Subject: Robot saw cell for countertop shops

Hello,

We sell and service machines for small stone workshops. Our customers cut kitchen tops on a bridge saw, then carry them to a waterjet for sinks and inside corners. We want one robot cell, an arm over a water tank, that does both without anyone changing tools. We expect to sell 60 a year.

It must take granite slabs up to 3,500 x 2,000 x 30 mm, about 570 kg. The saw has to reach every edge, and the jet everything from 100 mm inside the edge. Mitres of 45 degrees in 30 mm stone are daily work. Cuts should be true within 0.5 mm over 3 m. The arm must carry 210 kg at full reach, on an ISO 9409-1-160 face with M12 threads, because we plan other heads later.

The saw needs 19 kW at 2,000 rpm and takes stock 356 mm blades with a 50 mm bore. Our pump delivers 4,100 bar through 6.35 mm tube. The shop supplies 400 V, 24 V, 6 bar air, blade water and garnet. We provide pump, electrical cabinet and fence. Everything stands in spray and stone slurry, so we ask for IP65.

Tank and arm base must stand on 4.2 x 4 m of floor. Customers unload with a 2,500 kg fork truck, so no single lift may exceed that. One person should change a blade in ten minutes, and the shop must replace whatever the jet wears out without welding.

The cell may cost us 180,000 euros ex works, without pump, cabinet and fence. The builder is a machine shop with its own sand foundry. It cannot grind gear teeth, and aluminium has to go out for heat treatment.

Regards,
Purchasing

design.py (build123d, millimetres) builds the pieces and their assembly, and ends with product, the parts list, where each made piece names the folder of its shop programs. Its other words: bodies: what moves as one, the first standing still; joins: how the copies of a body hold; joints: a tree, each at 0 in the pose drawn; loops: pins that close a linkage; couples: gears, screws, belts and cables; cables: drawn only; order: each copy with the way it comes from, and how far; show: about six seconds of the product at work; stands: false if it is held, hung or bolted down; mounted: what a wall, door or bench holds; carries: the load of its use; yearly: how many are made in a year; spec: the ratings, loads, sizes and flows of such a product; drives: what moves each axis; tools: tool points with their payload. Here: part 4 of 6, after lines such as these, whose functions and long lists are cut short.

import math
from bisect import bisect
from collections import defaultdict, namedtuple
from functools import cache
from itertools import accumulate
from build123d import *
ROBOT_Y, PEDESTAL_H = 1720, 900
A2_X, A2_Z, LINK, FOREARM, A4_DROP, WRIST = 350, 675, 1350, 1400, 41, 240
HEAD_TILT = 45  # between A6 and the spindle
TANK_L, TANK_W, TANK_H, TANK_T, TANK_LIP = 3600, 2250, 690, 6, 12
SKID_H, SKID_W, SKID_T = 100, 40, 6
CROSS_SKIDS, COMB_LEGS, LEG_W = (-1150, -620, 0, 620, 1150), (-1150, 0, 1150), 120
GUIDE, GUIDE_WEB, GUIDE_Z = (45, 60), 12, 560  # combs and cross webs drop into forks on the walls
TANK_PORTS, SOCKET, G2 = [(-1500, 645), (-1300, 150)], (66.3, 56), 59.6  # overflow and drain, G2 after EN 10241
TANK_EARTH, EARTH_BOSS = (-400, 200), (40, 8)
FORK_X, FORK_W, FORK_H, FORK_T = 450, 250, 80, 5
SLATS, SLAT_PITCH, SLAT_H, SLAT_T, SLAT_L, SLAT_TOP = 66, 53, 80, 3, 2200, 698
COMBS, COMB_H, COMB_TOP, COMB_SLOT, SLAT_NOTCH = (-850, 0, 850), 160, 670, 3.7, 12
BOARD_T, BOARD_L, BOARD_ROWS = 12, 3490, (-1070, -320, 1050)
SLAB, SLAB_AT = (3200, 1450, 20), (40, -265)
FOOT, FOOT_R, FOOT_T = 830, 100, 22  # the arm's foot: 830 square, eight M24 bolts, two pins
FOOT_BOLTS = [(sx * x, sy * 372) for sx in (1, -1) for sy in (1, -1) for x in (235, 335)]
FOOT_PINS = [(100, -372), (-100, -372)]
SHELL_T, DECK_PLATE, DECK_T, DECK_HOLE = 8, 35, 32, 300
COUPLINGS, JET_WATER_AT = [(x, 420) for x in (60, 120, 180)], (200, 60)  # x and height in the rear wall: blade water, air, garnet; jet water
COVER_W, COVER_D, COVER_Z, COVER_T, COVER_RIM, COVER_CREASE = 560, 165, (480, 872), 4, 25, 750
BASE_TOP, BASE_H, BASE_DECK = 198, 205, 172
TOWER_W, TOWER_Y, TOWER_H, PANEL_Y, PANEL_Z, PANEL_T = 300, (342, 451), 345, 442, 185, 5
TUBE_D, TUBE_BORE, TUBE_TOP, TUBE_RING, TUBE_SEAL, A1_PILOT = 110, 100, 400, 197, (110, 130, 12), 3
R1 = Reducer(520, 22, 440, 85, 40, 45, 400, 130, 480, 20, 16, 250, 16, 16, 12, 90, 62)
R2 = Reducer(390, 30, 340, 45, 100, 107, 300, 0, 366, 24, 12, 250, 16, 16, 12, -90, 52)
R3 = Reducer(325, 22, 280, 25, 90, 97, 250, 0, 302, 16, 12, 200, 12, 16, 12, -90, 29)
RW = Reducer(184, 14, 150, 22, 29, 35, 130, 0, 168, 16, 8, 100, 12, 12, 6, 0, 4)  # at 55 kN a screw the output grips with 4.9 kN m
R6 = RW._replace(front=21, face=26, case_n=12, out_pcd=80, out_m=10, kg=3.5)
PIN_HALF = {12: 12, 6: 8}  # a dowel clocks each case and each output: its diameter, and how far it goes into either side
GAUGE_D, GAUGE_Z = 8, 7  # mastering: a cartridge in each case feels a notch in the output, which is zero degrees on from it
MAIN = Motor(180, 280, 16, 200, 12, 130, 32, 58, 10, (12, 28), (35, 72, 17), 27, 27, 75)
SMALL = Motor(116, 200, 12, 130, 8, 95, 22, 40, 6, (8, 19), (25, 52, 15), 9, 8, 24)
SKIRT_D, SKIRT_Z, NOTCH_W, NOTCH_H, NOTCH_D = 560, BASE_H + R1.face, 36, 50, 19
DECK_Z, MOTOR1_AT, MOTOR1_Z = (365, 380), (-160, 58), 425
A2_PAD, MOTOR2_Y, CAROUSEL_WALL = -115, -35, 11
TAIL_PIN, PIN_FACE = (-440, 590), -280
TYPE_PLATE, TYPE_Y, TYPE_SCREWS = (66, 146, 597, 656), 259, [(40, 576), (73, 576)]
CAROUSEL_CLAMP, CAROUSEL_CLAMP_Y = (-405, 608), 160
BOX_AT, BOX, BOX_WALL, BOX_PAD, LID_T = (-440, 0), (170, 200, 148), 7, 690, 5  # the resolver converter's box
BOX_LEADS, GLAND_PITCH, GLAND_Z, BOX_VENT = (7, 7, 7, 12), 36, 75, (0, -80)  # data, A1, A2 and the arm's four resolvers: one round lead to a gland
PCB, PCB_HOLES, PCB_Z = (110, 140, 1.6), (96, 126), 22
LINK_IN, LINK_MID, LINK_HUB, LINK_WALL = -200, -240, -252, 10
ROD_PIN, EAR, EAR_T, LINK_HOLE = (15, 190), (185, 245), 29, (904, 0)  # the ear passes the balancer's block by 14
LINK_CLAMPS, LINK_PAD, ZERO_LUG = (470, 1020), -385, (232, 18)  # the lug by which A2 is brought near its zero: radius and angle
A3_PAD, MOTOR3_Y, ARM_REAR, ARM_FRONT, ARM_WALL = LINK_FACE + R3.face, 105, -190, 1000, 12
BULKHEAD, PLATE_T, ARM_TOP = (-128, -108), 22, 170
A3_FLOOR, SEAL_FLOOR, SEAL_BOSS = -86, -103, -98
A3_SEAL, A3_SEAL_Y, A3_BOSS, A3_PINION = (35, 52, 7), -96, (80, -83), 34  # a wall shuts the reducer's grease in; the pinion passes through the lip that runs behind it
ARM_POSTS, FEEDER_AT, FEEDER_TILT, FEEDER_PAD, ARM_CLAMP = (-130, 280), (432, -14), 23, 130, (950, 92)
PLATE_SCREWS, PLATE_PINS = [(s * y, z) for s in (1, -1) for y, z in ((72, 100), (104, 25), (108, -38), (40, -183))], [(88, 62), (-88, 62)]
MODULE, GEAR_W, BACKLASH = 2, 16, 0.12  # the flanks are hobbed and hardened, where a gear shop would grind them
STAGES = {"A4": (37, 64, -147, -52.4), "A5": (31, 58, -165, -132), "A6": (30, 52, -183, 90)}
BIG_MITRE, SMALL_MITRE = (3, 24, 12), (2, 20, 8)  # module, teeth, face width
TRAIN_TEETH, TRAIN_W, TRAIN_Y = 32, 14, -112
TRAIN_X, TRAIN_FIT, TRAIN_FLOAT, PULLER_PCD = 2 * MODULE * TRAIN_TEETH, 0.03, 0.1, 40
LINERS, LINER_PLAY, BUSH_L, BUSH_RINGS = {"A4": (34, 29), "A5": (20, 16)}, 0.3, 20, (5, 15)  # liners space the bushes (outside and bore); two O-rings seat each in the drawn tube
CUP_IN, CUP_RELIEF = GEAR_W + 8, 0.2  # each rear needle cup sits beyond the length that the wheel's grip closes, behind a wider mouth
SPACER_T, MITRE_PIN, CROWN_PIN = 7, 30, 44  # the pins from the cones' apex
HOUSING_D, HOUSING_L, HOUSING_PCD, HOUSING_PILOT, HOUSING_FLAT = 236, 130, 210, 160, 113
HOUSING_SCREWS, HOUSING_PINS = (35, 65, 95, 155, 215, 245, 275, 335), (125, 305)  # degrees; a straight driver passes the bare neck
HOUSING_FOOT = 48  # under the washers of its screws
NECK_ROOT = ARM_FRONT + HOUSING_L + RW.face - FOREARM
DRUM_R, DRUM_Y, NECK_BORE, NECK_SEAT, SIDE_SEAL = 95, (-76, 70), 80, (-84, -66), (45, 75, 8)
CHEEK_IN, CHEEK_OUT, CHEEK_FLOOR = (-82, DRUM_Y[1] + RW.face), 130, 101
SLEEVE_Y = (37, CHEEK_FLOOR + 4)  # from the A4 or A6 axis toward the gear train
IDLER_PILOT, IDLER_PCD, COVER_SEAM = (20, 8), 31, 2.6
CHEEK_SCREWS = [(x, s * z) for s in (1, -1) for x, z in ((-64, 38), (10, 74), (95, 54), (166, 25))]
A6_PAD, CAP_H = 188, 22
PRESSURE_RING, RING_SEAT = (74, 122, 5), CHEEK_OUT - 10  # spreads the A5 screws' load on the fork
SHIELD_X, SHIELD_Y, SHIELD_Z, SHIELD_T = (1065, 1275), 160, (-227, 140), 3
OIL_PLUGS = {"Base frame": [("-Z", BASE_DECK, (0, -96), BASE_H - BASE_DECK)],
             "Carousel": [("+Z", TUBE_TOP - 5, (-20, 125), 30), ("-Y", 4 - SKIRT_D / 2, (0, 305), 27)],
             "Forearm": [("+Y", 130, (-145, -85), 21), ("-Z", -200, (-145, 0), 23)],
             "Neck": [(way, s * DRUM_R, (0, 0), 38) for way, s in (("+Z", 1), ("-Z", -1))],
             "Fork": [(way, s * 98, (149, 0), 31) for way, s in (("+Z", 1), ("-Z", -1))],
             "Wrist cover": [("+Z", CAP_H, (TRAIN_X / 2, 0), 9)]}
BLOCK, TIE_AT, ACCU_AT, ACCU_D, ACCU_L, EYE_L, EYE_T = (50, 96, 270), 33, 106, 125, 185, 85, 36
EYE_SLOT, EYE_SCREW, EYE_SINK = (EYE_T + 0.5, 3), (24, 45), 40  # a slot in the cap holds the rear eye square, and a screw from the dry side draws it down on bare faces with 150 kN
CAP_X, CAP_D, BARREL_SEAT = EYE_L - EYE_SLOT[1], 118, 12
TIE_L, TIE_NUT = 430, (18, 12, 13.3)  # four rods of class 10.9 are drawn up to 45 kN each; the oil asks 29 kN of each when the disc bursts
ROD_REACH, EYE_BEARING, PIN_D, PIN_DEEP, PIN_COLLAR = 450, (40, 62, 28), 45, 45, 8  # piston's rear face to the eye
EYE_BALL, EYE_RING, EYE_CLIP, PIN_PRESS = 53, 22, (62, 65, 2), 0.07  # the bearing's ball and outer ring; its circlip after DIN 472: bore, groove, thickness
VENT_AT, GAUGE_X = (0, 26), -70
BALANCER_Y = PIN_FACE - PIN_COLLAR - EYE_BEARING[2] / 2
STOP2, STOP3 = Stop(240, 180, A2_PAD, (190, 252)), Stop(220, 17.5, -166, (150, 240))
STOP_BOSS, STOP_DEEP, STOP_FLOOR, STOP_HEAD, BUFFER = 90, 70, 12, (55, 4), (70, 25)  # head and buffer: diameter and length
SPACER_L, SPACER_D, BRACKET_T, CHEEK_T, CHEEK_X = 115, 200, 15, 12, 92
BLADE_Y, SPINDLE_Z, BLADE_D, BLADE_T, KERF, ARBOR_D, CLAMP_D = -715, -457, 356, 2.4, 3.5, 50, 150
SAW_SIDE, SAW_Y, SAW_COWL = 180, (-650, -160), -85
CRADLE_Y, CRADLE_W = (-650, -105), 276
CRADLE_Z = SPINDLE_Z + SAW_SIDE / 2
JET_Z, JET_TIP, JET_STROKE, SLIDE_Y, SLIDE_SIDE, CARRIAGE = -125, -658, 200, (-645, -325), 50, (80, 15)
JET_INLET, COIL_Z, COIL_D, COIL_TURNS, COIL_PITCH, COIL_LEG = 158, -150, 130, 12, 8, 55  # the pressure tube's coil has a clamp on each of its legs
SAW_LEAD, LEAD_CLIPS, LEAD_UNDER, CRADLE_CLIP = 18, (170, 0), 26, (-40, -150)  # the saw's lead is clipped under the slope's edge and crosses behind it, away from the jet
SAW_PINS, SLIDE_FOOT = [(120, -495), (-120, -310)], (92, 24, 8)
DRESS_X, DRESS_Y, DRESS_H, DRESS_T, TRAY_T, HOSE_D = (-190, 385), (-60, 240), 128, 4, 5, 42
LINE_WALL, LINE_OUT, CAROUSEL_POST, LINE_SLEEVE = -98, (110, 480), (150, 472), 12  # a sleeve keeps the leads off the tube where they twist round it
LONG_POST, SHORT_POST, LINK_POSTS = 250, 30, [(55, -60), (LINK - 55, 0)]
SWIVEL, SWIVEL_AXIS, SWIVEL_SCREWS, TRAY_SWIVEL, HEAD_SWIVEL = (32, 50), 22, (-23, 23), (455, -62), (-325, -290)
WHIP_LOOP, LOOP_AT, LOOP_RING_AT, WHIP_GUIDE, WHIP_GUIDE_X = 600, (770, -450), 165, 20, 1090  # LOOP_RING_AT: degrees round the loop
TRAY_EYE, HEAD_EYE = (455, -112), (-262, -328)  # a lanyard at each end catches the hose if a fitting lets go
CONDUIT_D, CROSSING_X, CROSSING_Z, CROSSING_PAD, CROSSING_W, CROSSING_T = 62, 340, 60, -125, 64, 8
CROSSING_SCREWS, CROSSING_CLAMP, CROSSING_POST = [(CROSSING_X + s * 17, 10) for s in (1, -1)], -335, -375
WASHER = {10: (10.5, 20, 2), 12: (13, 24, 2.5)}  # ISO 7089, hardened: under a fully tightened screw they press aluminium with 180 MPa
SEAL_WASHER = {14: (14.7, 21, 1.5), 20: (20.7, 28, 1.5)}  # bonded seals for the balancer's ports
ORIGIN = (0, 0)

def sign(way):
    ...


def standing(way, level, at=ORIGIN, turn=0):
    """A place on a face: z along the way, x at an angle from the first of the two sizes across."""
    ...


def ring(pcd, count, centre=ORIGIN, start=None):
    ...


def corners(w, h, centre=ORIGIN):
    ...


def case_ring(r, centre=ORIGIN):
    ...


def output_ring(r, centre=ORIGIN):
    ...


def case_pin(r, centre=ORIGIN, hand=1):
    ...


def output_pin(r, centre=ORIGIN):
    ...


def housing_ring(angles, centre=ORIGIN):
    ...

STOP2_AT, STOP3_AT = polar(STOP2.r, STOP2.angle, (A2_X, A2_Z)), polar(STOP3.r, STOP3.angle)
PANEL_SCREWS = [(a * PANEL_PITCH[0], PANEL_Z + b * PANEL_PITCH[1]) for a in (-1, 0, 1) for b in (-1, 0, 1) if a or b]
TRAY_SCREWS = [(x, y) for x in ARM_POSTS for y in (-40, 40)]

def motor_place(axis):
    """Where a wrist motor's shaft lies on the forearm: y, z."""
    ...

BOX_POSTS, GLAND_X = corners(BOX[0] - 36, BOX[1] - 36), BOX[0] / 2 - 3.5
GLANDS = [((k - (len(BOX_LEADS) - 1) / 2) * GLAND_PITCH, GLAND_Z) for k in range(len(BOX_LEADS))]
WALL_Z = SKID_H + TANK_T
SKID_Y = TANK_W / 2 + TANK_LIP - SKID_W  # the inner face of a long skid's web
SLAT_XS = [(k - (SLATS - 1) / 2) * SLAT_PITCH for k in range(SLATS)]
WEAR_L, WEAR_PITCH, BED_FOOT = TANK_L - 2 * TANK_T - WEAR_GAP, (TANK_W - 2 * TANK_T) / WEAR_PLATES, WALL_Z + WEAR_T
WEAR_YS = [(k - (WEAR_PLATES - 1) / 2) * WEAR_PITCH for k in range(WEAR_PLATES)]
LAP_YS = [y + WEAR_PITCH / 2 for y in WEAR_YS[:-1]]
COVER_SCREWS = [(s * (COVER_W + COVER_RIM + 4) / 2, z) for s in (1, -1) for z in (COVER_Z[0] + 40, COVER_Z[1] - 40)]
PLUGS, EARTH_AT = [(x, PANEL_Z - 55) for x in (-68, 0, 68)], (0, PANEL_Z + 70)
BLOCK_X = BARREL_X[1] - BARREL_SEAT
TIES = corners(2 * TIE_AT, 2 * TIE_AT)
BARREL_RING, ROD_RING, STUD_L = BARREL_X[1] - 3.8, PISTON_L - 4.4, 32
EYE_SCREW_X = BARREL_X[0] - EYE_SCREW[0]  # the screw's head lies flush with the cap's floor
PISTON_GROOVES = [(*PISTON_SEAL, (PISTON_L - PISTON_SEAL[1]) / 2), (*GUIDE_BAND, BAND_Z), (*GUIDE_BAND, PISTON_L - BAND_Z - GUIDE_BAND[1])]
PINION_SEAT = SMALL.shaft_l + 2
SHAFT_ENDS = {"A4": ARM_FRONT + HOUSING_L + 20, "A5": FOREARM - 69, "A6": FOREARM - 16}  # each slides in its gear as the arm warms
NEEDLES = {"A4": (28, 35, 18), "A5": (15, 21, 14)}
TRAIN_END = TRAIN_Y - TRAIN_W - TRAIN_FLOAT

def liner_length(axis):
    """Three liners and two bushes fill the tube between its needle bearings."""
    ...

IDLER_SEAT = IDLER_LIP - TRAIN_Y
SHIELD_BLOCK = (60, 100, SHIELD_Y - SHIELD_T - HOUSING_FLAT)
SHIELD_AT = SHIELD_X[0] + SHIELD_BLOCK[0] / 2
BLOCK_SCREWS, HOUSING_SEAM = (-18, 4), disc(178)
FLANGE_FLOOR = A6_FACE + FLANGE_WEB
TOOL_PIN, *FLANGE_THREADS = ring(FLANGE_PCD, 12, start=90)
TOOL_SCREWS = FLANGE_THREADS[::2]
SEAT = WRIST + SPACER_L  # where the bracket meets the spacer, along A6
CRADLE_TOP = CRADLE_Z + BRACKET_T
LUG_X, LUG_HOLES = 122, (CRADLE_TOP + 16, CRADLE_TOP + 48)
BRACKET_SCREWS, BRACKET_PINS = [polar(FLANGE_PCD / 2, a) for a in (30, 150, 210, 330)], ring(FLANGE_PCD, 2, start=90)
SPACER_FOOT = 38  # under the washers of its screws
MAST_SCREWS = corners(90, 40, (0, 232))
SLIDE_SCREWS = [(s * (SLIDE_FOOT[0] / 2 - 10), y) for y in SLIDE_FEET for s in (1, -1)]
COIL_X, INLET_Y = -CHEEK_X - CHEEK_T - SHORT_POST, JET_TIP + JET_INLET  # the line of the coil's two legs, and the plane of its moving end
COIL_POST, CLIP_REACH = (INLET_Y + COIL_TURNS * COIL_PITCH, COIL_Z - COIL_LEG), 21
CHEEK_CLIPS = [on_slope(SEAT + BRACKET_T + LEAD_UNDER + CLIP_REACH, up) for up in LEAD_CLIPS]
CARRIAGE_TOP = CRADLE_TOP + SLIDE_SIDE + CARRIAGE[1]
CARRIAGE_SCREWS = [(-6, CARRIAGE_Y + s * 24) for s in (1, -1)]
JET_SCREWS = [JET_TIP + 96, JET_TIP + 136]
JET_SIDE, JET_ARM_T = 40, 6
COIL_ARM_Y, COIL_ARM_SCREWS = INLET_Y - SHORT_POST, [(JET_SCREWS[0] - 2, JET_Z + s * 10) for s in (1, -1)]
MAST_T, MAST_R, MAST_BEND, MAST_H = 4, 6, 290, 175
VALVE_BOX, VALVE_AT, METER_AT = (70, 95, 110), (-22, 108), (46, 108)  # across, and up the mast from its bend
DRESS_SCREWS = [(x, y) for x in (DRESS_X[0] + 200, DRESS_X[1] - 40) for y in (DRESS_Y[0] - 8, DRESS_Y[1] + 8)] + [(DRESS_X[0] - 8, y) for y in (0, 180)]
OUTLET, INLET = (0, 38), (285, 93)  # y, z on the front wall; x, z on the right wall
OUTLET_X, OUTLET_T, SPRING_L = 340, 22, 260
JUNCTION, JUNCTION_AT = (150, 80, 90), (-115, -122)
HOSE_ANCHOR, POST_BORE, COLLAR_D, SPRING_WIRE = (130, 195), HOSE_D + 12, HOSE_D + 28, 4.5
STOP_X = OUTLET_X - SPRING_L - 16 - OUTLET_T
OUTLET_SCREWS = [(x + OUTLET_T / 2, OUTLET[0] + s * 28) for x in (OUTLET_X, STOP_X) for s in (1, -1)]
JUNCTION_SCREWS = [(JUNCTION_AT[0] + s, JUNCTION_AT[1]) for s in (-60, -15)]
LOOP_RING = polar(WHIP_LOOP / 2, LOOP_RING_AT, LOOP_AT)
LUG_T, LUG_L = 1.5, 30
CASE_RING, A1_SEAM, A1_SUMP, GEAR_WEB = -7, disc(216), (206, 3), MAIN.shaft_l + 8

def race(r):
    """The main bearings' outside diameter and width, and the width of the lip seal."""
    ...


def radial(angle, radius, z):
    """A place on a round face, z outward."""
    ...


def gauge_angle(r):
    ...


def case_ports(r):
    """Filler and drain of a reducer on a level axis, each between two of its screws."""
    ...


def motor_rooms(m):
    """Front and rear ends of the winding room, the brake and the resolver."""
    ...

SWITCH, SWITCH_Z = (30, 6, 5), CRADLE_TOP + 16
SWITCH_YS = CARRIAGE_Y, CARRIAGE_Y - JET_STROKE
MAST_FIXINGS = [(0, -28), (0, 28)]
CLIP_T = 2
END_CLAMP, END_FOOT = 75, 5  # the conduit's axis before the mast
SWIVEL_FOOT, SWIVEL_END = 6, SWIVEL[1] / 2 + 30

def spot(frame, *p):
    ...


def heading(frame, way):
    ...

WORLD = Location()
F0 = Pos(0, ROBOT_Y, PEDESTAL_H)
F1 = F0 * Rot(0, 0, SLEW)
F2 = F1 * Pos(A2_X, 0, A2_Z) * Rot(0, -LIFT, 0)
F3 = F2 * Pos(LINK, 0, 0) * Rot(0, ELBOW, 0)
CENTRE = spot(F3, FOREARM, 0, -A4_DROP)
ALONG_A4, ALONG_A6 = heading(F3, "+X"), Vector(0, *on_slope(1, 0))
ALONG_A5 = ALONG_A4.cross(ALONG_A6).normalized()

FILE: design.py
ROLL = math.degrees(math.atan2(ALONG_A5.dot(heading(F3, "+Z")), ALONG_A5.dot(heading(F3, "+Y"))))
BEND = ALONG_A4.get_angle(ALONG_A6)
F4 = F3 * Pos(FOREARM, 0, -A4_DROP) * Rot(ROLL, 0, 0)
F5 = F4 * Rot(0, BEND, 0)
F6 = Plane(CENTRE, (1, 0, 0), ALONG_A6).location
FH = Pos(CENTRE)
REAR_PIVOT, ROD_EYE = spot(F1, TAIL_PIN[0], BALANCER_Y, TAIL_PIN[1]), spot(F2, ROD_PIN[0], BALANCER_Y, ROD_PIN[1])
FB = Plane(REAR_PIVOT, ROD_EYE - REAR_PIVOT, (ROD_EYE - REAR_PIVOT).cross(heading(F1, "+Y"))).location
PISTON_X = (ROD_EYE - REAR_PIVOT).length - ROD_REACH
FS = FH * Plane((0, SAW_Y[0], SPINDLE_Z), (1, 0, 0), (0, -1, 0)).location  # the saw motor
FM = F6 * Plane((0, 0, SEAT), (0, 1, 0), (0, 0, -1)).location  # the mast's foot, and its leg
FL = FM * Pos(MAST_BEND, 0, MAST_T + MAST_R) * Rot(0, HEAD_TILT - 90, 0) * Pos(0, 0, -MAST_T - MAST_R)
FC = F1 * Pos(*BOX_AT, BOX_PAD)  # the converter box
FT = F3 * Pos(0, 0, ARM_TOP + TRAY_T)  # the hose housing
FP = F0 * standing("+Y", PANEL_Y, (0, 0), 180)  # the connector plate
TRAY_JOINT, HEAD_JOINT = FT * Pos(*TRAY_SWIVEL), FH * standing("-X", -CHEEK_X - CHEEK_T, HEAD_SWIVEL)  # the pressure line's swivels, and its posts
POSTS = [F1 * standing("-Y", LINE_WALL, CAROUSEL_POST, 25), *(F2 * standing("-Y", LINK_HUB, p, turn) for p, turn in zip(LINK_POSTS, (30, 0))), F3 * standing("-Z", CROSSING_Z, (CROSSING_X, CROSSING_POST)),
         FH * standing("-X", -CHEEK_X - CHEEK_T, COIL_POST, 90), FH * standing("+Y", COIL_ARM_Y, (COIL_X, COIL_Z + COIL_LEG), 90)]
WHIP_RINGS = F3 * standing("-Z", CROSSING_Z, LOOP_RING, LOOP_RING_AT - 90), F3 * standing("-Y", -HOUSING_FLAT - 2, (WHIP_GUIDE_X, -A4_DROP))
CROSSING = F3 * standing("+Z", CROSSING_Z + CROSSING_T, (CROSSING_X, CROSSING_CLAMP), 90)
EYES = FT * Pos(*TRAY_EYE), FH * standing("-X", -CHEEK_X - CHEEK_T, HEAD_EYE)
CLIPS = [*(FH * standing("+X", CHEEK_X + CHEEK_T, p, -HEAD_TILT) for p in CHEEK_CLIPS), FH * standing("+Z", CRADLE_TOP, CRADLE_CLIP)]
TANK_STUD, LINK_STUD = standing("+Y", TANK_W / 2, TANK_EARTH, -90), F2 * standing("-Y", LINK_HUB)
BASE_STUDS = FP * standing("-Z", 0, EARTH_AT, -90), FP * standing("+Z", PANEL_T + 1 + 6.8, EARTH_AT, -90)  # inside, and outside on a seal and the first nut

# ================================================================ where each copy goes, what it moves with, and the order of assembly
PLACES, BODIES, JOINS, AXES = defaultdict(list), defaultdict(list, frame=[]), [], {}


def put(piece, body_name, place):
    PLACES[piece].append(place)
    BODIES[body_name].append(name := f"{piece}-{len(PLACES[piece])}")
    return name


def step(names, frame, way, travel):
    return {"put": [names] if isinstance(names, str) else list(names), "from": [round(v, 6) for v in heading(frame, way)], "travel": travel}


def led_in(names, frame, *moves):
    return {"put": [names] if isinstance(names, str) else list(names), "path": [[round(v, 4) for v in heading(frame, move)] for move in moves]}


def group(name, steps, frame, way, travel):
    return [{"group": name, "steps": steps}, step("@" + name, frame, way, travel)]


def first(*names):
    return {"put": list(names)}


def join(kind, one, *others):
    JOINS.extend([one, other, kind] for other in others)
    return one


def screws(m, length, body_name, frame, way, level, points, kind="Screw"):
    """Class 10.9, or stainless A4-70 in the spray; all go in with medium threadlocker, which also seals the holes that run through. A bare head on aluminium gets the torque of A4-70."""
    return step([put(f"{kind} M{m}x{length}", body_name, frame * standing(way, level, p)) for p in points], frame, way, length + 5)


def on_washers(m, length, body_name, frame, level, points):
    """Screws at full torque in deep counterbores, each on a hardened washer."""
    return [step([put(f"Washer M{m}", body_name, frame * Pos(*p, level)) for p in points], frame, "+Z", 90), screws(m, length, body_name, frame, "+Z", level + WASHER[m][2], points)]


def earthed(body_name, place, kind, z=0):
    """A ring lug under a screw or nut; its wire leaves along x."""
    return [step(put("Earth lug", body_name, place * Pos(0, 0, z)), place, "+Z", 20), step(put(kind, body_name, place * Pos(0, 0, z + LUG_T)), place, "+Z", 30)]


def stretched(name):
    return {"put": [name], "in_place": "opened"}


def bearing(name, inner_body, outer_body, place):
    return put(f"Bearing {name} inner", inner_body, place), put(f"Bearing {name} outer", outer_body, place)


def reducer(axis, r, case_body, case_place, output_body, output_place):
    """Case, output, main bearings, lip seal, O-ring and gauge cartridge, as they are sold."""
    _, width, seal = race(r)
    return [put(f"{axis} reducer case", case_body, case_place), put(f"{axis} reducer output", output_body, output_place),
            *(put(f"{axis} reducer bearing", case_body, case_place * Pos(0, 0, z)) for z in (-r.sink, r.front - seal - width)),
            put(f"{axis} reducer seal", case_body, case_place * Pos(0, 0, r.front - seal)), put(f"{axis} reducer O-ring", case_body, case_place * Pos(0, 0, CASE_RING)),
            put(f"{axis} gauge cartridge", case_body, case_place * radial(gauge_angle(r), r.flange / 2, GAUGE_Z))]


def dowel(r, body_name, place, at, holder, way="+Z"):
    half = PIN_HALF[r.pin]
    return step(join("press", put(f"Dowel {r.pin}x{2 * half}", body_name, place * Pos(*at, -half)), holder), place, way, 2 * half)


def case_dowel(r, body_name, case_place, unit):
    return dowel(r, body_name, case_place, case_pin(r), unit[0], "-Z")


def output_dowel(r, body_name, output_place, unit):
    return dowel(r, body_name, output_place * Pos(0, 0, r.face), output_pin(r), unit[1])


def dowelled(r, unit, case_body, case_place, output_body, output_place):
    """A reducer takes both its dowels on the bench, with an anvil behind each."""
    return [first(*unit), case_dowel(r, case_body, case_place, unit), output_dowel(r, output_body, output_place, unit)]


def plugged(body_name, places):
    return [step(put("Oil plug", body_name, place * Pos(0, 0, -1)), place, "+Z", 15) for place in places]


def plugs_of(piece, body_name, frame):
    return plugged(body_name, [frame * standing(way, level, at) for way, level, at, _ in OIL_PLUGS[piece]])


def swivel(body_name, place, length):
    unit = put("Swivel body", body_name, place), put("Swivel stem", body_name, place * standing("+X", 0, (0, SWIVEL_AXIS)))
    return [step(unit, place, "+Z", 20), screws(6, length, body_name, place, "+Z", SWIVEL_FOOT, [(0, s) for s in SWIVEL_SCREWS])]


def tube_post(height, body_name, place):
    return step(put(f"Tube post {height}", body_name, place), place, "+Z", 25)


def end_stop(axis, body_name, place, casting):
    """A stop pin is pushed through its buffer, and pressed home."""
    pin, buffer = put("Stop pin", body_name, place), put("Stop buffer", body_name, place)
    join("press", pin, casting, buffer)
    return group(f"{axis} stop", [first(pin), step(buffer, place, "-Z", STOP_DEEP + BUFFER[1] + 5)], place, "+Z", STOP_DEEP + 5)


def motor(axis, m, on, place, gear, rotor_turn=0):
    """A servomotor with its gear keyed and screwed on, and its four screws."""
    size, turning, w = "Main motor" if m is MAIN else "Wrist motor", place * Rot(0, 0, rotor_turn), m.bearing[2]
    parts = [put(f"{size} case", on, place), put(f"{size} rotor", f"{axis} rotor", turning), *(put(f"{size} {p}", on, place) for p in ("stator", "brake", "resolver", "O-ring")),
             *(put(f"{size} bearing", on, place * Pos(0, 0, z)) for z in (-4 - w, motor_rooms(m)[0][1] - 3 - w))]
    AXES[f"{axis} rotor"] = (on, place)
    fixings = [("Screw M12x30", GEAR_WEB)] if m is MAIN else [("Shaft washer M8", PINION_SEAT), ("Screw M8x20", PINION_SEAT + 3)]
    fitted = [step(put(name, f"{axis} rotor", turning * Pos(0, 0, z)), place, "+Z", 220) for name, z in ((gear, 0), *fixings)]
    return [*group(f"{axis} motor", [first(*parts), *fitted], place, "-Z", 420 if m is MAIN else 110),
            screws(m.m, 35 if m is MAIN else 25, on, place, "-Z", -m.flange_t, ring(m.pcd, 4))]

def build_tank():
    skids = [put("Skid web", "frame", Rot(0, 0, turn) * standing("-Y", -SKID_Y)) for turn in (0, 180)]
    feet = [join("weld", put("Skid foot", "frame", Rot(0, 0, turn) * Pos(0, SKID_Y + SKID_T, 0)), web) for turn, web in zip((180, 0), skids)]
    end = TANK_L / 2 + TANK_LIP - SKID_W
    cross = [put("Cross skid", "frame", standing("+X" if x > 0 else "-X", x, (0, SKID_H / 2))) for x in (-end, *CROSS_SKIDS, end)]
    tubes = [put("Fork tube", "frame", Pos(x, 0, SKID_H / 2)) for x in (-FORK_X, FORK_X)]
    floor = put("Tank floor", "frame", Pos(0, 0, SKID_H))
    walls = [put(name, "frame", standing("-Y", y)) for name, y in (("Front wall", TANK_T - TANK_W / 2), ("Rear wall", TANK_W / 2))]
    ports = [standing("+Y", TANK_W / 2 - TANK_T, p) for p in TANK_PORTS]
    fittings = [join("weld", put(name, "frame", place), walls[1]) for name, place in (*(("Tank socket", p) for p in ports), ("Earth stud", TANK_STUD))]
    ends = [put("End wall", "frame", standing("+X", x)) for x in (-TANK_L / 2, TANK_L / 2 - TANK_T)]
    guides = [join("weld", put("Comb guide", "frame", Rot(0, 0, turn) * Pos(TANK_T - TANK_L / 2, y, GUIDE_Z)), wall) for turn, wall in zip((0, 180), ends) for y in COMBS]
    guides += [join("weld", put("Comb guide", "frame", Rot(0, 0, turn) * Pos(TANK_T - TANK_W / 2, x, GUIDE_Z)), wall) for turn, wall in zip((90, -90), walls) for x in COMB_LEGS]
    armour = [join("rests", put("Wear plate", "frame", Pos(0, y, WALL_Z)), floor) for y in WEAR_YS]
    laps = [join("rests", put("Lap strip", "frame", Pos(0, y, BED_FOOT)), *under) for y, *under in zip(LAP_YS, armour, armour[1:])]
    webs = [join("rests", put("Cross web", "frame", standing("+X", x - TANK_T / 2)), *armour) for x in COMB_LEGS]
    combs = [join("rests", put("Comb", "frame", standing("-Y", y + TANK_T / 2)), under) for y, under in zip(COMBS, armour)]
    slats = [join("rests", put("Slat", "frame", standing("+X", x - SLAT_T / 2)), *combs) for x in SLAT_XS]
    boards = []
    for name, count, a, b in (("Front board", 2, *BOARD_ROWS[:2]), ("Back board", 4, *BOARD_ROWS[1:])):
        for x in ((k + 0.5) * BOARD_L / count - BOARD_L / 2 for k in range(count)):
            boards.append(join("rests", put(name, "frame", Pos(x, (a + b) / 2, SLAT_TOP)), *(s for s, at in zip(slats, SLAT_XS) if abs(at - x) < BOARD_L / count / 2 - 5)))
    slab = join("rests", put("Slab", "frame", Pos(*SLAB_AT, SLAT_TOP + BOARD_T)), *boards)
    for skid in skids:  # MIG fillets throughout
        join("weld", skid, floor, *cross, *tubes)
    join("weld", floor, *walls, *ends, *cross)
    for wall in ends:
        join("weld", wall, *walls)
    steps = [first(skids[0]), step(cross + tubes, WORLD, "+Y", 50), step(skids[1], WORLD, "+Y", 50), step(feet, WORLD, "+Z", 120), step(floor, WORLD, "+Z", 50), step(ends, WORLD, "+Z", 50),
             step(walls, WORLD, "+Z", 600), step(guides, WORLD, "+Z", 120), step(fittings, WORLD, "+Y", 20),
             *(led_in(sheet, WORLD, (0, 0, 20), (0, COMBS[-1] / 2 - y, 0), (0, 0, 600)) for sheet, y in zip(armour, WEAR_YS)),  # down between the guides, then across
             step(laps, WORLD, "+Z", 600), step(webs, WORLD, "+Z", 600), step(combs, WORLD, "+Z", 600),
             step(put("Drain plug", "frame", ports[1] * Pos(0, 0, SOCKET[1])), WORLD, "+Y", 30), *earthed("frame", TANK_STUD, "Nut M8", EARTH_BOSS[1]), step(slats, WORLD, "+Z", 100), step(boards, WORLD, "+Z", 50), step(slab, WORLD, "+Z", 50)]
    return group("tank", steps, WORLD, "-Y", TANK_W)


def build_pedestal():
    at = Pos(0, ROBOT_Y, 0)
    sole, deck = put("Pedestal sole", "frame", at), put("Pedestal deck", "frame", F0 * Pos(0, 0, -DECK_T))
    shell = join("weld", put("Pedestal shell", "frame", at * standing("-Y", FOOT / 2)), sole, deck)
    pins = [join("press", put("Dowel 20x40", "frame", F0 * Pos(x, y, -20)), deck) for x, y in FOOT_PINS]
    cover = put("Pedestal cover", "frame", at * standing("+X", FOOT / 2))
    return [first(sole), step(shell, WORLD, "+Z", 50), step(deck, WORLD, "+Z", 50), step(pins, WORLD, "+Z", 40), step(cover, WORLD, "+X", 50),
            step([put("Washer M6", "frame", at * standing("+X", FOOT / 2 + COVER_T, p)) for p in COVER_SCREWS], WORLD, "+X", 10),
            screws(6, 12, "frame", at, "+X", FOOT / 2 + COVER_T + 1.6, COVER_SCREWS),
            *(step([put(name, "frame", at * standing("+Y", FOOT / 2, p)) for p in points], WORLD, "+Y", 40) for name, points in (("Hose coupling", COUPLINGS), ("Pressure bulkhead", [JET_WATER_AT])))]


def build_a1():
    carousel, base = put("Carousel", "carousel", F1), put("Base frame", "frame", F0)
    seals = [join("press", put("Tube seal", "carousel", F1 * Pos(0, 0, DECK_Z[0] + z)), carousel) for z in (TUBE_SEAL[2], 0)]  # back to back: one keeps water out, one oil in
    case, output = (frame * standing("-Z", SKIRT_Z) for frame in (F1, F0))
    unit = reducer("A1", R1, "carousel", case, "frame", output)
    unit.append(put("A1 reducer face ring", "frame", F0 * standing("-Z", BASE_H)))
    tube = [first(put("Cable tube", "frame", F0)), stretched(put("Tube O-ring", "frame", F0 * Pos(0, 0, TUBE_RING)))]
    panel = [first(put("Connector plate", "frame", FP)), *earthed("frame", BASE_STUDS[0], "Bolt M8x25"), step(put("Seal washer M8", "frame", FP * Pos(*EARTH_AT, PANEL_T)), FP, "+Z", 25),
             step(put("Nut M8", "frame", FP * Pos(*EARTH_AT, PANEL_T + 1)), FP, "+Z", 25), *earthed("frame", BASE_STUDS[1], "Nut M8"),
             step(put("Panel O-ring", "frame", FP * standing("-Z", 0, (0, PANEL_Z))), FP, "-Z", 35)]
    steps = [first(carousel), *(step(seal, F0, "-Z", 150) for seal in seals), *group("A1 reducer", dowelled(R1, unit, "carousel", case, "frame", output), F0, "-Z", 130),
             screws(16, 50, "carousel", F1, "-Z", SKIRT_Z - R1.flange_t, case_ring(R1), "Bolt"),
             step(base, F0, "-Z", 120), screws(16, 60, "frame", F0, "-Z", BASE_DECK, output_ring(R1)), *group("cable tube", tube, F0, "-Z", 410),
             screws(6, 20, "frame", F0, "-Z", BASE_DECK - 8, ring(136, 4)), *plugs_of("Base frame", "frame", F0), *plugs_of("Carousel", "carousel", F1)]
    bolts = [led_in([put(name, "frame", F0 * Pos(x, y, z)) for x, y in FOOT_BOLTS if y * side > 0], F0, (0, 0, 60), (0, side * 400, 0)) for name, z in (("Washer M24", FOOT_T - 2), ("Bolt M24x50", FOOT_T + 2)) for side in (1, -1)]
    return [*group("base and carousel", steps, F0, "+Z", 60), *bolts,
            *group("connector plate", panel, F0, "+Y", 30), screws(6, 20, "frame", FP, "+Z", PANEL_T, PANEL_SCREWS),
            step([put("Base plug", "frame", FP * Pos(x, z, PANEL_T)) for x, z in PLUGS], F0, "+Y", 40), screws(5, 10, "frame", FP, "+Z", PANEL_T + 5, [p for at in PLUGS for p in ring(66, 2, at)]),
            *motor("A1", MAIN, "carousel", F1 * standing("-Z", MOTOR1_Z, MOTOR1_AT), "A1 input gear")]


def build_a2():
    place, output = F1 * standing("-Y", A2_PAD, (A2_X, A2_Z)), F2 * standing("-Y", A2_PAD)
    case, unit = put("Converter box", "carousel", FC), reducer("A2", R2, "carousel", place, "link", output)
    label = put("Type plate", "carousel", F1 * standing("+Y", TYPE_Y, (sum(TYPE_PLATE[:2]) / 2, sum(TYPE_PLATE[2:]) / 2)))
    return [step(join("glue", label, "Carousel-1"), F1, "+Y", 10), screws(6, 8, "carousel", F1, "+Y", TYPE_Y, TYPE_SCREWS),
            *end_stop("A2", "carousel", F1 * standing("-Y", STOP2.face, STOP2_AT), "Carousel-1"),
            *group("A2 reducer", dowelled(R2, unit, "carousel", place, "link", output), F1, "-Y", 70), screws(12, 50, "carousel", place, "+Z", R2.flange_t, case_ring(R2)),
            *plugged("carousel", [place * port for port in case_ports(R2)]),
            *motor("A2", MAIN, "carousel", F1 * standing("-Y", MOTOR2_Y, (A2_X, A2_Z)), "A2 input gear"),
            step(put("Link arm", "link", F2), F2, "-Y", 90), screws(16, 60, "link", F2, "-Y", LINK_HUB, output_ring(R2)), *earthed("link", LINK_STUD, "Screw M8x16"),
            *group("converter box", [first(case), step(put("Vent", "carousel", FC * standing("-Z", 0, BOX_VENT)), F1, "-Z", 15)], F1, "+Z", 30),
            step([put("Seal washer M8", "carousel", FC * Pos(*p, 8)) for p in corners(56, 80, (10, 0))], F1, "+Z", 150),
            screws(8, 20, "carousel", FC, "+Z", 9, corners(56, 80, (10, 0))),
            step(put("Converter board", "carousel", FC * Pos(0, 0, PCB_Z)), F1, "+Z", 150), screws(3, 8, "carousel", FC, "+Z", PCB_Z + PCB[2], corners(*PCB_HOLES)),
            step([put(f"Gland {lead}", "carousel", FC * standing("+X", GLAND_X, at)) for lead, at in zip(BOX_LEADS, GLANDS)], F1, "+X", 15),
            step(put("Box O-ring", "carousel", FC * Pos(0, 0, BOX[2])), F1, "+Z", 10), step(put("Box lid", "carousel", FC * Pos(0, 0, BOX[2])), F1, "+Z", 20), screws(6, 16, "carousel", FC, "+Z", BOX[2] + LID_T, BOX_POSTS)]


def build_a3():
    place, output = F3 * standing("-Y", A3_PAD), F2 * standing("-Y", A3_PAD, (LINK, 0))
    arm, unit = put("Forearm", "forearm", F3), reducer("A3", R3, "forearm", place, "link", output)
    seal = join("press", put("A3 input seal", "forearm", F3 * standing("+Y", A3_SEAL_Y)), arm)
    steps = [first(arm), *plugs_of("Forearm", "forearm", F3), step(seal, F3, "-Y", 50), *end_stop("A3", "forearm", F3 * standing("-Y", STOP3.face, STOP3_AT), arm),
             *group("A3 reducer", dowelled(R3, unit, "forearm", place, "link", output), F3, "-Y", 50),
             screws(12, 45, "forearm", place, "+Z", R3.flange_t, case_ring(R3)), *plugged("forearm", [place * port for port in case_ports(R3)])]
    return [*group("forearm", steps, F3, "+Y", 90), screws(16, 60, "link", F2, "-Y", LINK_HUB, output_ring(R3, (LINK, 0))),
            *motor("A3", MAIN, "forearm", F3 * standing("-Y", MOTOR3_Y), "A3 input gear")]


def meshing(turn, bearing_, teeth, other):
    """How a gear of other teeth lies, at that bearing from one that lies at turn."""
    return bearing_ + 180 + (180 + (bearing_ - turn) * teeth) / other


TRAIN_TURN = 180 + 180 / SMALL_MITRE[1] + BEND


def pinned(gear, body_name, place, z, length):
    """A cross pin through a mitre gear's hub and its shaft."""
    return step(join("press", put(f"Dowel 4x{length}", body_name, place * standing("+X", -length / 2, (0, -z))), gear), place, "+X", length + 5)


def clipped(name, body_name, place, hub):
    return step(join("snap", put(name, body_name, place), hub), place, "+Z", 15)


def cross_drive(k, body_name):
    """A sleeve with its two bearings, cross shaft, mitre gear, spacer and key; then its screws, and the spur gear under a washer."""
    at = (k * TRAIN_X, 0)
    turning = F5 * standing("+Y", 0, at, TRAIN_TURN)
    AXES[body_name] = ("fork", turning)
    tube, rod = put("Cross sleeve", "fork", F5 * standing("-Y", 0, at)), put("Cross shaft", body_name, turning)
    rings = [bearing("6002", body_name, "fork", turning * Pos(0, 0, z)) for z in (-SLEEVE_Y[0] - 9, -SLEEVE_Y[1])]
    gears = put("Small mitre gear", body_name, turning), put("Train gear", body_name, turning * Pos(0, 0, TRAIN_Y - TRAIN_W))
    key = put("Key 5x5x12", body_name, turning * Pos(0, 0, TRAIN_Y - TRAIN_W / 2))
    join("press", tube, "Fork-1", rings[0][1], rings[1][1])
    join("press", rod, rings[0][0], rings[1][0], *gears)
    steps = [first(tube), step(rings[0], F5, "+Y", 15), step(rings[1], F5, "-Y", 15), step(rod, F5, "-Y", 100), step(gears[0], F5, "+Y", 30),
             pinned(gears[0], body_name, turning, MITRE_PIN, 20), step(put("Gear spacer", body_name, turning * Pos(0, 0, TRAIN_Y)), F5, "-Y", 25), step(key, turning, "+X", 10)]
    return [*group(body_name, steps, F5, "-Y", 125), screws(5, 12, "fork", F5, "-Y", -SLEEVE_Y[1], ring(56, 4, at)), step(gears[1], F5, "-Y", 25),
            step(put("Shaft washer M5", body_name, turning * Pos(0, 0, TRAIN_END - 2)), F5, "-Y", 10), screws(5, 12, body_name, turning, "-Z", TRAIN_END - 2, [ORIGIN])]


def build_wrist():
    axial, front = F3 * standing("+X", ARM_FRONT, (0, -A4_DROP)), F4 * standing("+X", NECK_ROOT - RW.face)
    housing, neck, fork = put("Wrist housing", "forearm", axial), put("Neck", "neck", F4), put("Fork", "fork", F5)
    centre = F4 * standing("+X", 0)
    mitres = put("A5 mitre gear", "A5 shaft", centre), put("A6 mitre gear", "A6 shaft", centre)
    big, small = bearing("6208", "A5 shaft", "neck", centre * Pos(0, 0, NECK_SEAT[0])), bearing("6804", "A6 shaft", "A5 shaft", centre * Pos(0, 0, -SLEEVE_Y[0]))
    side = bearing("6009", "fork", "neck", F4 * standing("+Y", DRUM_Y[0] + SIDE_SEAL[2]))
    seal = put("Neck seal", "neck", F4 * standing("+Y", DRUM_Y[0]))
    join("press", mitres[0], big[0], small[1])
    join("press", mitres[1], small[0])
    join("press", neck, seal)
    join("press", side[0], "Cross sleeve-1")
    a4 = [*reducer("A4", RW, "forearm", axial * Pos(0, 0, HOUSING_L), "neck", front), put("A4 reducer input", "A4 shaft", axial * Pos(0, 0, HOUSING_L))]
    a5_place, a5_turn = F4 * standing("+Y", DRUM_Y[1]), 180 + 180 / BIG_MITRE[1]
    a5 = [*reducer("A5", RW, "neck", a5_place, "fork", F5 * standing("+Y", DRUM_Y[1])), put("A5 reducer input", "A5 input", F4 * standing("+Y", DRUM_Y[1], turn=a5_turn))]
    crown = join("press", put("A5 crown gear", "A5 input", F4 * standing("-Y", 0, turn=a5_turn)), a5[-1])
    a6_place, a6_turn = F5 * standing("+X", A6_PAD), 180 - TRAIN_TURN + 180 / SMALL_MITRE[1]
    a6 = [*reducer("A6", R6, "fork", a6_place, "head", F6 * Pos(0, 0, A6_PAD)), put("A6 reducer input", "A6 input", F5 * standing("+X", A6_PAD, turn=a6_turn))]
    pinion_ = join("press", put("Small mitre gear", "A6 input", F5 * standing("-X", TRAIN_X, turn=a6_turn)), a6[-1])
    idle = F5 * standing("-Y", 0, (TRAIN_X / 2, 0), meshing(TRAIN_TURN, 0, TRAIN_TEETH, TRAIN_TEETH))
    seat = F5 * standing("-Y", 0, (TRAIN_X / 2, 0))
    post, idler, idler_rings = put("Idler post", "fork", seat), put("Idler gear", "A6 idler", idle * Pos(0, 0, -TRAIN_Y)), bearing("6002", "fork", "A6 idler", idle * Pos(0, 0, IDLER_SEAT))
    join("press", post, idler_rings[0])
    join("press", idler, idler_rings[1])
    AXES.update({"A5 input": ("neck", a5_place), "A6 input": ("fork", a6_place), "A6 idler": ("fork", idle)})
    pins = [join("press", put("Dowel 10x24", "forearm", axial * Pos(*p, -12)), "Forearm-1") for p in housing_ring(HOUSING_PINS)]
    pull_pins = [join("press", put(name, "fork", F5 * standing("+Y", CHEEK_IN[1] - depth, at)), holder)
                 for name, depth, at, holder in (("Pull dowel 16x32", 14, ORIGIN, fork), ("Pull dowel 6x20", PIN_HALF[RW.pin], output_pin(RW), a5[1]))]
    root = [first(neck), *plugs_of("Neck", "neck", F4),
            *group("mitres", [first(mitres[0]), step(big, F4, "-X", 30), step(small, F4, "+X", 15), step(mitres[1], F4, "+X", 25)], F4, "-X", 240), step(put("Neck spacer", "neck", centre), F4, "-X", 160),
            *group("wrist housing", [first(housing), step(put("Housing O-ring", "forearm", axial * Rot(180, 0, 0)), F4, "-X", 15), *group("A4 reducer", dowelled(RW, a4, "forearm", axial * Pos(0, 0, HOUSING_L), "neck", front), F4, "+X", 40),
                                     screws(8, 30, "forearm", axial, "+Z", HOUSING_L + RW.flange_t, case_ring(RW))], F4, "-X", 30),
            screws(12, 80, "neck", front, "-Z", 1 - RW.sink, output_ring(RW)), step(side, F4, "-Y", 30), step(seal, F4, "-Y", 15)]
    steps = [step(pins, F4, "+X", 25), *group("wrist root", root, F4, "+X", 30), *on_washers(10, 70, "forearm", axial, HOUSING_FOOT, housing_ring(HOUSING_SCREWS)),
             *group("A5 reducer", [first(*a5), case_dowel(RW, "neck", a5_place, a5), step(crown, F4, "-Y", 30), pinned(crown, "A5 input", PLACES["A5 crown gear"][0], CROWN_PIN, 30)], F4, "+Y", 60), screws(8, 25, "neck", a5_place, "+Z", RW.flange_t, case_ring(RW)),
             step(fork, F5, "+X", 220), *plugs_of("Fork", "fork", F5), step(pull_pins, F5, "+Y", 45), step(put("Pressure ring", "fork", F5 * standing("+Y", RING_SEAT)), F5, "+Y", 20),
             screws(12, 40, "fork", F5, "+Y", RING_SEAT + PRESSURE_RING[2], output_ring(RW)), step(post, F5, "-Y", 45), screws(5, 12, "fork", seat, "+Z", CHEEK_FLOOR + 4, ring(IDLER_PCD, 4)),
             *cross_drive(0, "A6 cross shaft"), *cross_drive(1, "A6 end shaft"),
             *group("idler", [first(idler), step(idler_rings, F5, "-Y", 15), clipped("Circlip 32", "A6 idler", idle * Pos(0, 0, IDLER_SEAT + 9), idler)], F5, "-Y", 20),
             step(put("Shaft washer M6", "fork", seat * Pos(0, 0, IDLER_SEAT + 9)), F5, "-Y", 10), screws(6, 12, "fork", seat, "+Z", IDLER_SEAT + 10.6, [ORIGIN]),
             *group("A6 reducer", [*dowelled(R6, a6, "fork", a6_place, "head", F6 * Pos(0, 0, A6_PAD)), step(pinion_, F5, "-X", 30), pinned(pinion_, "A6 input", PLACES["Small mitre gear"][0], MITRE_PIN, 20)], F5, "+X", 60), screws(8, 35, "fork", a6_place, "+Z", R6.flange_t, case_ring(R6)),
             step(put("Tool flange", "head", F6), F6, "+Z", 20), screws(10, 25, "head", F6, "+Z", FLANGE_FLOOR, output_ring(R6))]
    for way in ("+Y", "-Y"):
        cap = F5 * standing(way, sign(way) * CHEEK_OUT)
        cover = [first(put("Wrist cover", "fork", cap)), step(put("Cover O-ring", "fork", cap * Rot(180, 0, 0)), cap, "-Z", 10), *plugs_of("Wrist cover", "fork", cap)]
        steps += [*group(f"wrist cover {way}", cover, F5, way, 20), screws(6, 20, "fork", cap, "+Z", 8, CHEEK_SCREWS)]
    return steps


def build_wrist_drive():
    rear, turns = F3 * standing("+X", ARM_REAR - PLATE_T), {"A4": 0, "A5": ROLL, "A6": ROLL}
    steps = [step(join("press", put("Shaft seal", "forearm", F3 * standing("-X", SEAL_FLOOR, (0, -A4_DROP))), "Forearm-1"), F3, "-X", 100),
             step([join("press", put("Dowel 8x20", "forearm", rear * Pos(*p, PLATE_T - 10)), "Forearm-1") for p in PLATE_PINS], F3, "-X", 25)]
    for axis, key in (("A4", "Key 8x5x12"), ("A5", "Key 5x4x12"), ("A6", "Key 5x5x12")):
        name, x, turning = f"{axis} shaft", STAGES[axis][2], F3 * standing("+X", 0, (0, -A4_DROP), turns[axis])
        AXES[name] = ("forearm", turning)
        rod = put(name, name, turning)
        own = [first(rod)]
        if axis in NEEDLES:
            z = x + CUP_IN + NEEDLES[axis][2]
            for k in range(3):
                own.append(step(put(f"{axis} liner", name, turning * Pos(0, 0, z)), F3, "+X", round(SHAFT_ENDS[axis] - z + 5)))
                z += liner_length(axis) + LINER_PLAY
                if k < 2:
                    ringed = [first(put(f"{axis} bush", name, turning * Pos(0, 0, z))), *(stretched(put(f"{axis} bush O-ring", name, turning * Pos(0, 0, z + at))) for at in BUSH_RINGS)]
                    own += group(f"{axis} bush {k + 1}", ringed, F3, "+X", round(SHAFT_ENDS[axis] - z + 5))
                    z += BUSH_L
            own += [step(join("press", put(f"{axis} needle bearing", name, turning * Pos(0, 0, z)), rod), F3, way, CUP_IN + 25) for z, way in ((x + CUP_IN, "-X"), (SHAFT_ENDS[axis] - NEEDLES[axis][2], "+X"))]
        if axis == "A4":
            rings = bearing("6009", name, "forearm", turning * Pos(0, 0, BULKHEAD[0]))
            own.append(step(rings, F3, "+X", SHAFT_ENDS[axis] - BULKHEAD[0] + 5))
            join("press", rings[0], rod)
            join("press", rings[1], "Forearm-1")
        own.append(step(put(f"{axis} thrust washer", name, turning * Pos(0, 0, x + GEAR_W)), F3, "-X", 40))
        own += [step(put(key, name, turning * Pos(0, 0, x + GEAR_W / 2)), turning, "+X", 10), step(join("press", put(f"{axis} wheel", name, turning * Pos(0, 0, x)), rod), F3, "-X", 35)]
        if axis == "A6":
            rings = bearing("6002", name, "forearm", turning * Pos(0, 0, ARM_REAR - 9))
            own += [step(put("Gear spacer", name, turning * Pos(0, 0, x - SPACER_T)), F3, "-X", 20), step(rings, F3, "-X", 15)]
            join("press", rings[0], rod)
            join("press", rings[1], "Motor plate-1")
        steps += group(name, own, F3, "-X", round(SHAFT_ENDS[axis] - ARM_REAR + 10))
    lid = [first(put("Motor plate", "forearm", rear)), step(put("Plate O-ring", "forearm", rear * Pos(0, 0, PLATE_T)), F3, "+X", 10)]
    steps += [*group("motor plate", lid, F3, "-X", 30), screws(8, 25, "forearm", rear, "-Z", 9, PLATE_SCREWS)]
    for axis, (small, large, _, bearing_) in STAGES.items():
        steps += motor(axis, SMALL, "forearm", rear * Pos(*motor_place(axis)) * Rot(0, 0, 90), f"{axis} pinion", meshing(turns[axis], bearing_, large, small) - 90)
    return steps


def sealed(name, m, port):
    """A bonded seal on a port's face, and the fitting that is tightened on it."""
    return put(f"Seal washer M{m}", "barrel", port), put(name, "barrel", port * Pos(0, 0, SEAL_WASHER[m][2]))


def build_balancer():
    axial = FB * standing("+X", 0, turn=90)
    moving, t = axial * Pos(0, 0, PISTON_X), BLOCK[0]
    block, rod, piston = put("Balancer block", "barrel", axial), put("Balancer rod", "rod", moving), put("Balancer piston", "rod", moving)
    eyes = put("Balancer eye", "barrel", FB * standing("+Y", 0)), put("Balancer eye", "rod", FB * standing("+Y", 0, (PISTON_X + ROD_REACH, 0), 180))
    gland = join("press", put("Rod seal", "barrel", axial * Pos(0, 0, BLOCK_X + t - 22)), block)
    plunger = [first(rod), stretched(put("Rod O-ring", "rod", moving * Pos(0, 0, ROD_RING))), step(piston, FB, "-X", 20), screws(16, 50, "rod", moving, "-Z", 0, [ORIGIN]),
               *(stretched(put(name, "rod", moving * Pos(0, 0, z + 0.1))) for name, (*_, z) in zip(("Piston seal", "Guide band", "Guide band"), PISTON_GROOVES))]
    cap = [first(put("Balancer cap", "barrel", axial)), step(put("Vent", "barrel", axial * standing("-Z", CAP_X, VENT_AT)), FB, "-X", 15),
           step(eyes[0], FB, "-X", 20), screws(*EYE_SCREW, "barrel", axial, "+Z", EYE_SCREW_X, [ORIGIN])]
    steps = [first(block), step(gland, FB, "-X", 50), *group("plunger", plunger, FB, "-X", 400),
             *group("barrel", [first(put("Balancer barrel", "barrel", axial)), stretched(put("Barrel seal", "barrel", axial * Pos(0, 0, BARREL_RING)))], FB, "-X", 360),
             *group("cap", cap, FB, "-X", 20), step([put("Tie rod", "barrel", axial * Pos(*p, (CAP_X + BLOCK_X + t + TIE_L) / 2)) for p in TIES], FB, "+X", TIE_L + 5)]
    for way, z in (("-Z", CAP_X), ("+Z", BLOCK_X + t)):
        steps += [step([put(name, "barrel", axial * standing(way, z + sign(way) * up, p)) for p in TIES], axial, way, 22) for name, up in (("Washer M12", 0), ("Tie nut", WASHER[12][2]))]
    steps.append(step(eyes[1], FB, "+X", 40))
    for p in ring(2 * ACCU_AT, 2, start=0):
        seal, vessel = sealed("Accumulator", 20, axial * standing("-Z", BLOCK_X, p))
        steps += [step(seal, axial, "-Z", 10), led_in(vessel, axial, (0, 0, -25), (*p, 0))]
    for name, way, level, at in (("Rupture plug", "+X", BLOCK[2] / 2, 0), ("Fill coupling", "-X", -BLOCK[2] / 2, 0), ("Pressure gauge", "+Y", BLOCK[1] / 2, GAUGE_X)):
        steps += [step(copy, axial, way, 15) for copy in sealed(name, 14, axial * standing(way, level, (at, BLOCK_X + 24)))]
    before, after = [], []
    for on, casting, place, eye, inside in (("carousel", "Carousel-1", F1 * standing("-Y", PIN_FACE, TAIL_PIN), eyes[0], "barrel"), ("link", "Link arm-1", F2 * standing("-Y", PIN_FACE, ROD_PIN), eyes[1], "rod")):
        rings, end = bearing("GE40", on, inside, place * Pos(0, 0, PIN_COLLAR)), PIN_COLLAR + EYE_BEARING[2]
        join("press", rings[1], eye)
        steps += [step(rings, F1, "+Y", 45), clipped("Circlip 62", inside, PLACES["Balancer eye"][eyes.index(eye)] * Pos(0, 0, EYE_RING / 2), eye)]
        before.append(step(join("press", put("Balancer pin", on, place), casting), F1, "-Y", 55))
        after += [step(put("Pin cap", on, place * Pos(0, 0, end)), F1, "-Y", 15), screws(12, 110, on, place, "+Z", end + 6, [ORIGIN])]
    return [*before, *group("balancer", steps, F1, "-Y", 60), *after]

def build_dress():
    block = F3 * standing("+Y", HOUSING_FLAT, (SHIELD_AT, -A4_DROP))
    line, feeder = FT * standing("-X", OUTLET_X, OUTLET), F3 * standing("+Y", FEEDER_PAD, FEEDER_AT, -FEEDER_TILT)
    outlet = put("Hose outlet", "forearm", FT * standing("+X", OUTLET_X, OUTLET))
    tray = [first(outlet), step(join("press", put("Hose ring", "forearm", line), outlet), F3, "-X", 25), step(put("Hose spring", "forearm", line * Pos(0, 0, 8)), F3, "-X", 20),
            step(put("Hose collar", "forearm", line * Pos(0, 0, SPRING_L + 16) * Rot(180, 0, 0)), F3, "-X", 25), step(put("Hose stop", "forearm", FT * standing("+X", STOP_X, OUTLET)), F3, "-X", 25),
            step(put("Hose tray", "forearm", F3 * Pos(0, 0, ARM_TOP)), F3, "-Z", 20), screws(6, 16, "forearm", FT, "-Z", -TRAY_T, OUTLET_SCREWS),
            step(put("Junction box", "forearm", FT * Pos(*JUNCTION_AT)), F3, "+Z", 20), screws(6, 16, "forearm", FT, "-Z", -TRAY_T, JUNCTION_SCREWS),
            step(put("Hose clamp 42", "forearm", FT * Pos(*HOSE_ANCHOR)), F3, "+Z", 25), step(put("Nut M12", "forearm", FT * standing("-Z", -TRAY_T, HOSE_ANCHOR)), F3, "-Z", 20),
            *swivel("forearm", TRAY_JOINT, 12), step(put("Eye bolt", "forearm", EYES[0]), F3, "+Z", 20), step(put("Nut M8", "forearm", FT * standing("-Z", -TRAY_T, TRAY_EYE)), F3, "-Z", 20)]
    arm = [first(put("Conduit arm", "forearm", F3 * standing("-Y", CROSSING_PAD, turn=90))), step(put("Hose clamp 62", "forearm", CROSSING), F3, "+Z", 25), tube_post(SHORT_POST, "forearm", POSTS[3]),
           step(put("Hose guide", "forearm", WHIP_RINGS[0]), F3, "-Z", 25)]
    clamps = [step(put("Hose clamp 62", "carousel", F1 * standing("+Y", CAROUSEL_CLAMP_Y, CAROUSEL_CLAMP, 33)), F1, "+Y", 25),
              step([put("Hose clamp 62", "link", F2 * standing("-Y", LINK_PAD, (x, 0))) for x in LINK_CLAMPS], F2, "-Y", 25),
              step(put("Hose clamp 42", "forearm", F3 * Pos(ARM_CLAMP[0], 0, ARM_CLAMP[1])), F3, "+Z", 25),
              step(put("Pressure bulkhead", "carousel", F1 * standing("-Y", LINE_WALL, LINE_OUT)), F1, "-Y", 40), tube_post(LONG_POST, "carousel", POSTS[0]),
              *(tube_post(SHORT_POST, "link", place) for place in POSTS[1:3]), step(put("Hose guide", "forearm", WHIP_RINGS[1]), F3, "-Y", 25),
              *group("conduit arm", arm, F3, "-Y", 30), screws(10, 25, "forearm", F3, "-Y", CROSSING_PAD - CROSSING_T, CROSSING_SCREWS)]
    return [*group("hose tray", tray, F3, "+Z", 30), screws(8, 20, "forearm", FT, "+Z", 0, TRAY_SCREWS),
            step(put("Hose cover", "forearm", FT), F3, "+Z", 100), step([put("Washer M5", "forearm", FT * Pos(*p, DRESS_T)) for p in DRESS_SCREWS], F3, "+Z", 10),
            screws(5, 10, "forearm", FT, "+Z", DRESS_T + 1, DRESS_SCREWS), *clamps,
            step([put("Feeder frame", "forearm", feeder), put("Feeder glass", "forearm", feeder * standing("+X", -55, (0, 42)))], F3, "+Y", 30), screws(8, 20, "forearm", feeder, "+Z", 8, ring(90, 2)),
            step(put("Shield block", "forearm", block), F3, "+Y", 20), screws(10, 40, "forearm", block, "+Z", 25, [(s, 0) for s in BLOCK_SCREWS]),
            step(put("Wrist shield", "forearm", F3 * standing("-Y", SHIELD_Y, turn=90)), F3, "+Y", 30),
            screws(6, 16, "forearm", F3, "+Y", SHIELD_Y, corners(SHIELD_BLOCK[0] - 20, SHIELD_BLOCK[1] - 24, (SHIELD_AT, -A4_DROP)))]


def build_bracket():
    spacer, cradle = put("Head spacer", "head", F6), put("Bracket cradle", "head", FH * Pos(0, 0, CRADLE_Z))
    slope = put("Bracket slope", "head", F6 * Pos(0, 0, SEAT))
    lugs = [join("weld", put("Bracket lug", "head", FH * standing("-Y", CRADLE_Y[0], (x, 0))), cradle) for x in (LUG_X, -LUG_X)]
    cheeks = [join("weld", put(name, "head", FH * standing("+X", x)), cradle, slope) for name, x in (("Bracket cheek", CHEEK_X), ("Coil cheek", -CHEEK_X - CHEEK_T))]  # TIG fillets
    pins = [join("press", put(name, "head", F6 * Pos(*p, z)), spacer) for name, points, z in (("Dowel 12x24", [TOOL_PIN], WRIST - 12), ("Dowel 10x24", BRACKET_PINS, SEAT - 14)) for p in points]
    collar = join("clamp", put("Flange clamp", "head", F6 * Pos(0, 0, WRIST + 3)), spacer)
    slide = put("Slide body", "head", FH), put("Slide carriage", "jet", FH), *(put("Slide switch", "head", FH * standing("-X", -SLIDE_SIDE / 2, (y, SWITCH_Z))) for y in SWITCH_YS)
    arm = [first(put("Coil arm", "jet", FH * standing("-X", -JET_SIDE / 2, (0, JET_Z)))), tube_post(SHORT_POST, "jet", POSTS[5]),
           step(put("Nut M12", "jet", POSTS[5] * standing("-Z", -JET_ARM_T)), FH, "-Y", 20)]
    jet = [first(*slide), step(put("Jet arm", "jet", FH * Pos(0, 0, CARRIAGE_TOP)), FH, "+Z", 20), screws(8, 16, "jet", FH, "+Z", CARRIAGE_TOP + JET_ARM_T, CARRIAGE_SCREWS),
           step(put("Jet", "jet", FH * standing("+Y", JET_TIP, (0, JET_Z))), FH, "-X", 20), screws(8, 16, "jet", FH, "+X", JET_SIDE / 2 + JET_ARM_T, [(y, JET_Z) for y in JET_SCREWS]),
           *group("coil arm", arm, FH, "-X", 20), screws(6, 16, "jet", FH, "-X", -JET_SIDE / 2 - JET_ARM_T, COIL_ARM_SCREWS)]
    mast = [step(put("Head mast", "head", FM), F6, "-Z", 20), screws(8, 16, "head", F6, "-Z", SEAT - MAST_T, MAST_SCREWS),
            step(put("Valve box", "head", FL * standing("-Z", 0, VALVE_AT[::-1], 90)), FL, "-Z", 20),
            screws(6, 16, "head", FL, "+Z", MAST_T, [(VALVE_AT[1] + v, VALVE_AT[0]) for _, v in MAST_FIXINGS]),
            step(put("Abrasive valve", "head", FL * standing("+Z", MAST_T, METER_AT[::-1], -90)), FL, "+Z", 20), step(put("Hose end clamp", "head", FL * standing("-Z", 0, METER_AT[::-1], 90)), FL, "-Z", 20),
            screws(6, 20, "head", FL, "-Z", -END_FOOT, [(METER_AT[1] + v, METER_AT[0]) for _, v in MAST_FIXINGS])]
    frame = [first(cradle), step(lugs, FH, "-Y", 20), step(cheeks, FH, "+Z", 20), step(slope, F6, "-Z", 20), *mast]
    for place in CLIPS:
        frame += [step(put("Lead clip", "head", place), place, "+Z", 15), screws(6, 12, "head", place, "+Z", CLIP_T, [ORIGIN])]
    return [*group("spacer", [first(spacer), step(pins[0], F6, "-Z", 20), step(pins[1:], F6, "+Z", 20), step(collar, F6, "-Z", 35)], F6, "+Z", 25),
            *on_washers(12, 60, "head", F6, WRIST + SPACER_FOOT, TOOL_SCREWS), *group("bracket", frame, F6, "+Z", 25),
            screws(12, 35, "head", F6, "+Z", SEAT + BRACKET_T, BRACKET_SCREWS), *group("jet", jet, FH, "-Y", 420), screws(8, 20, "head", FH, "+Z", CRADLE_TOP + SLIDE_FOOT[2], SLIDE_SCREWS)]
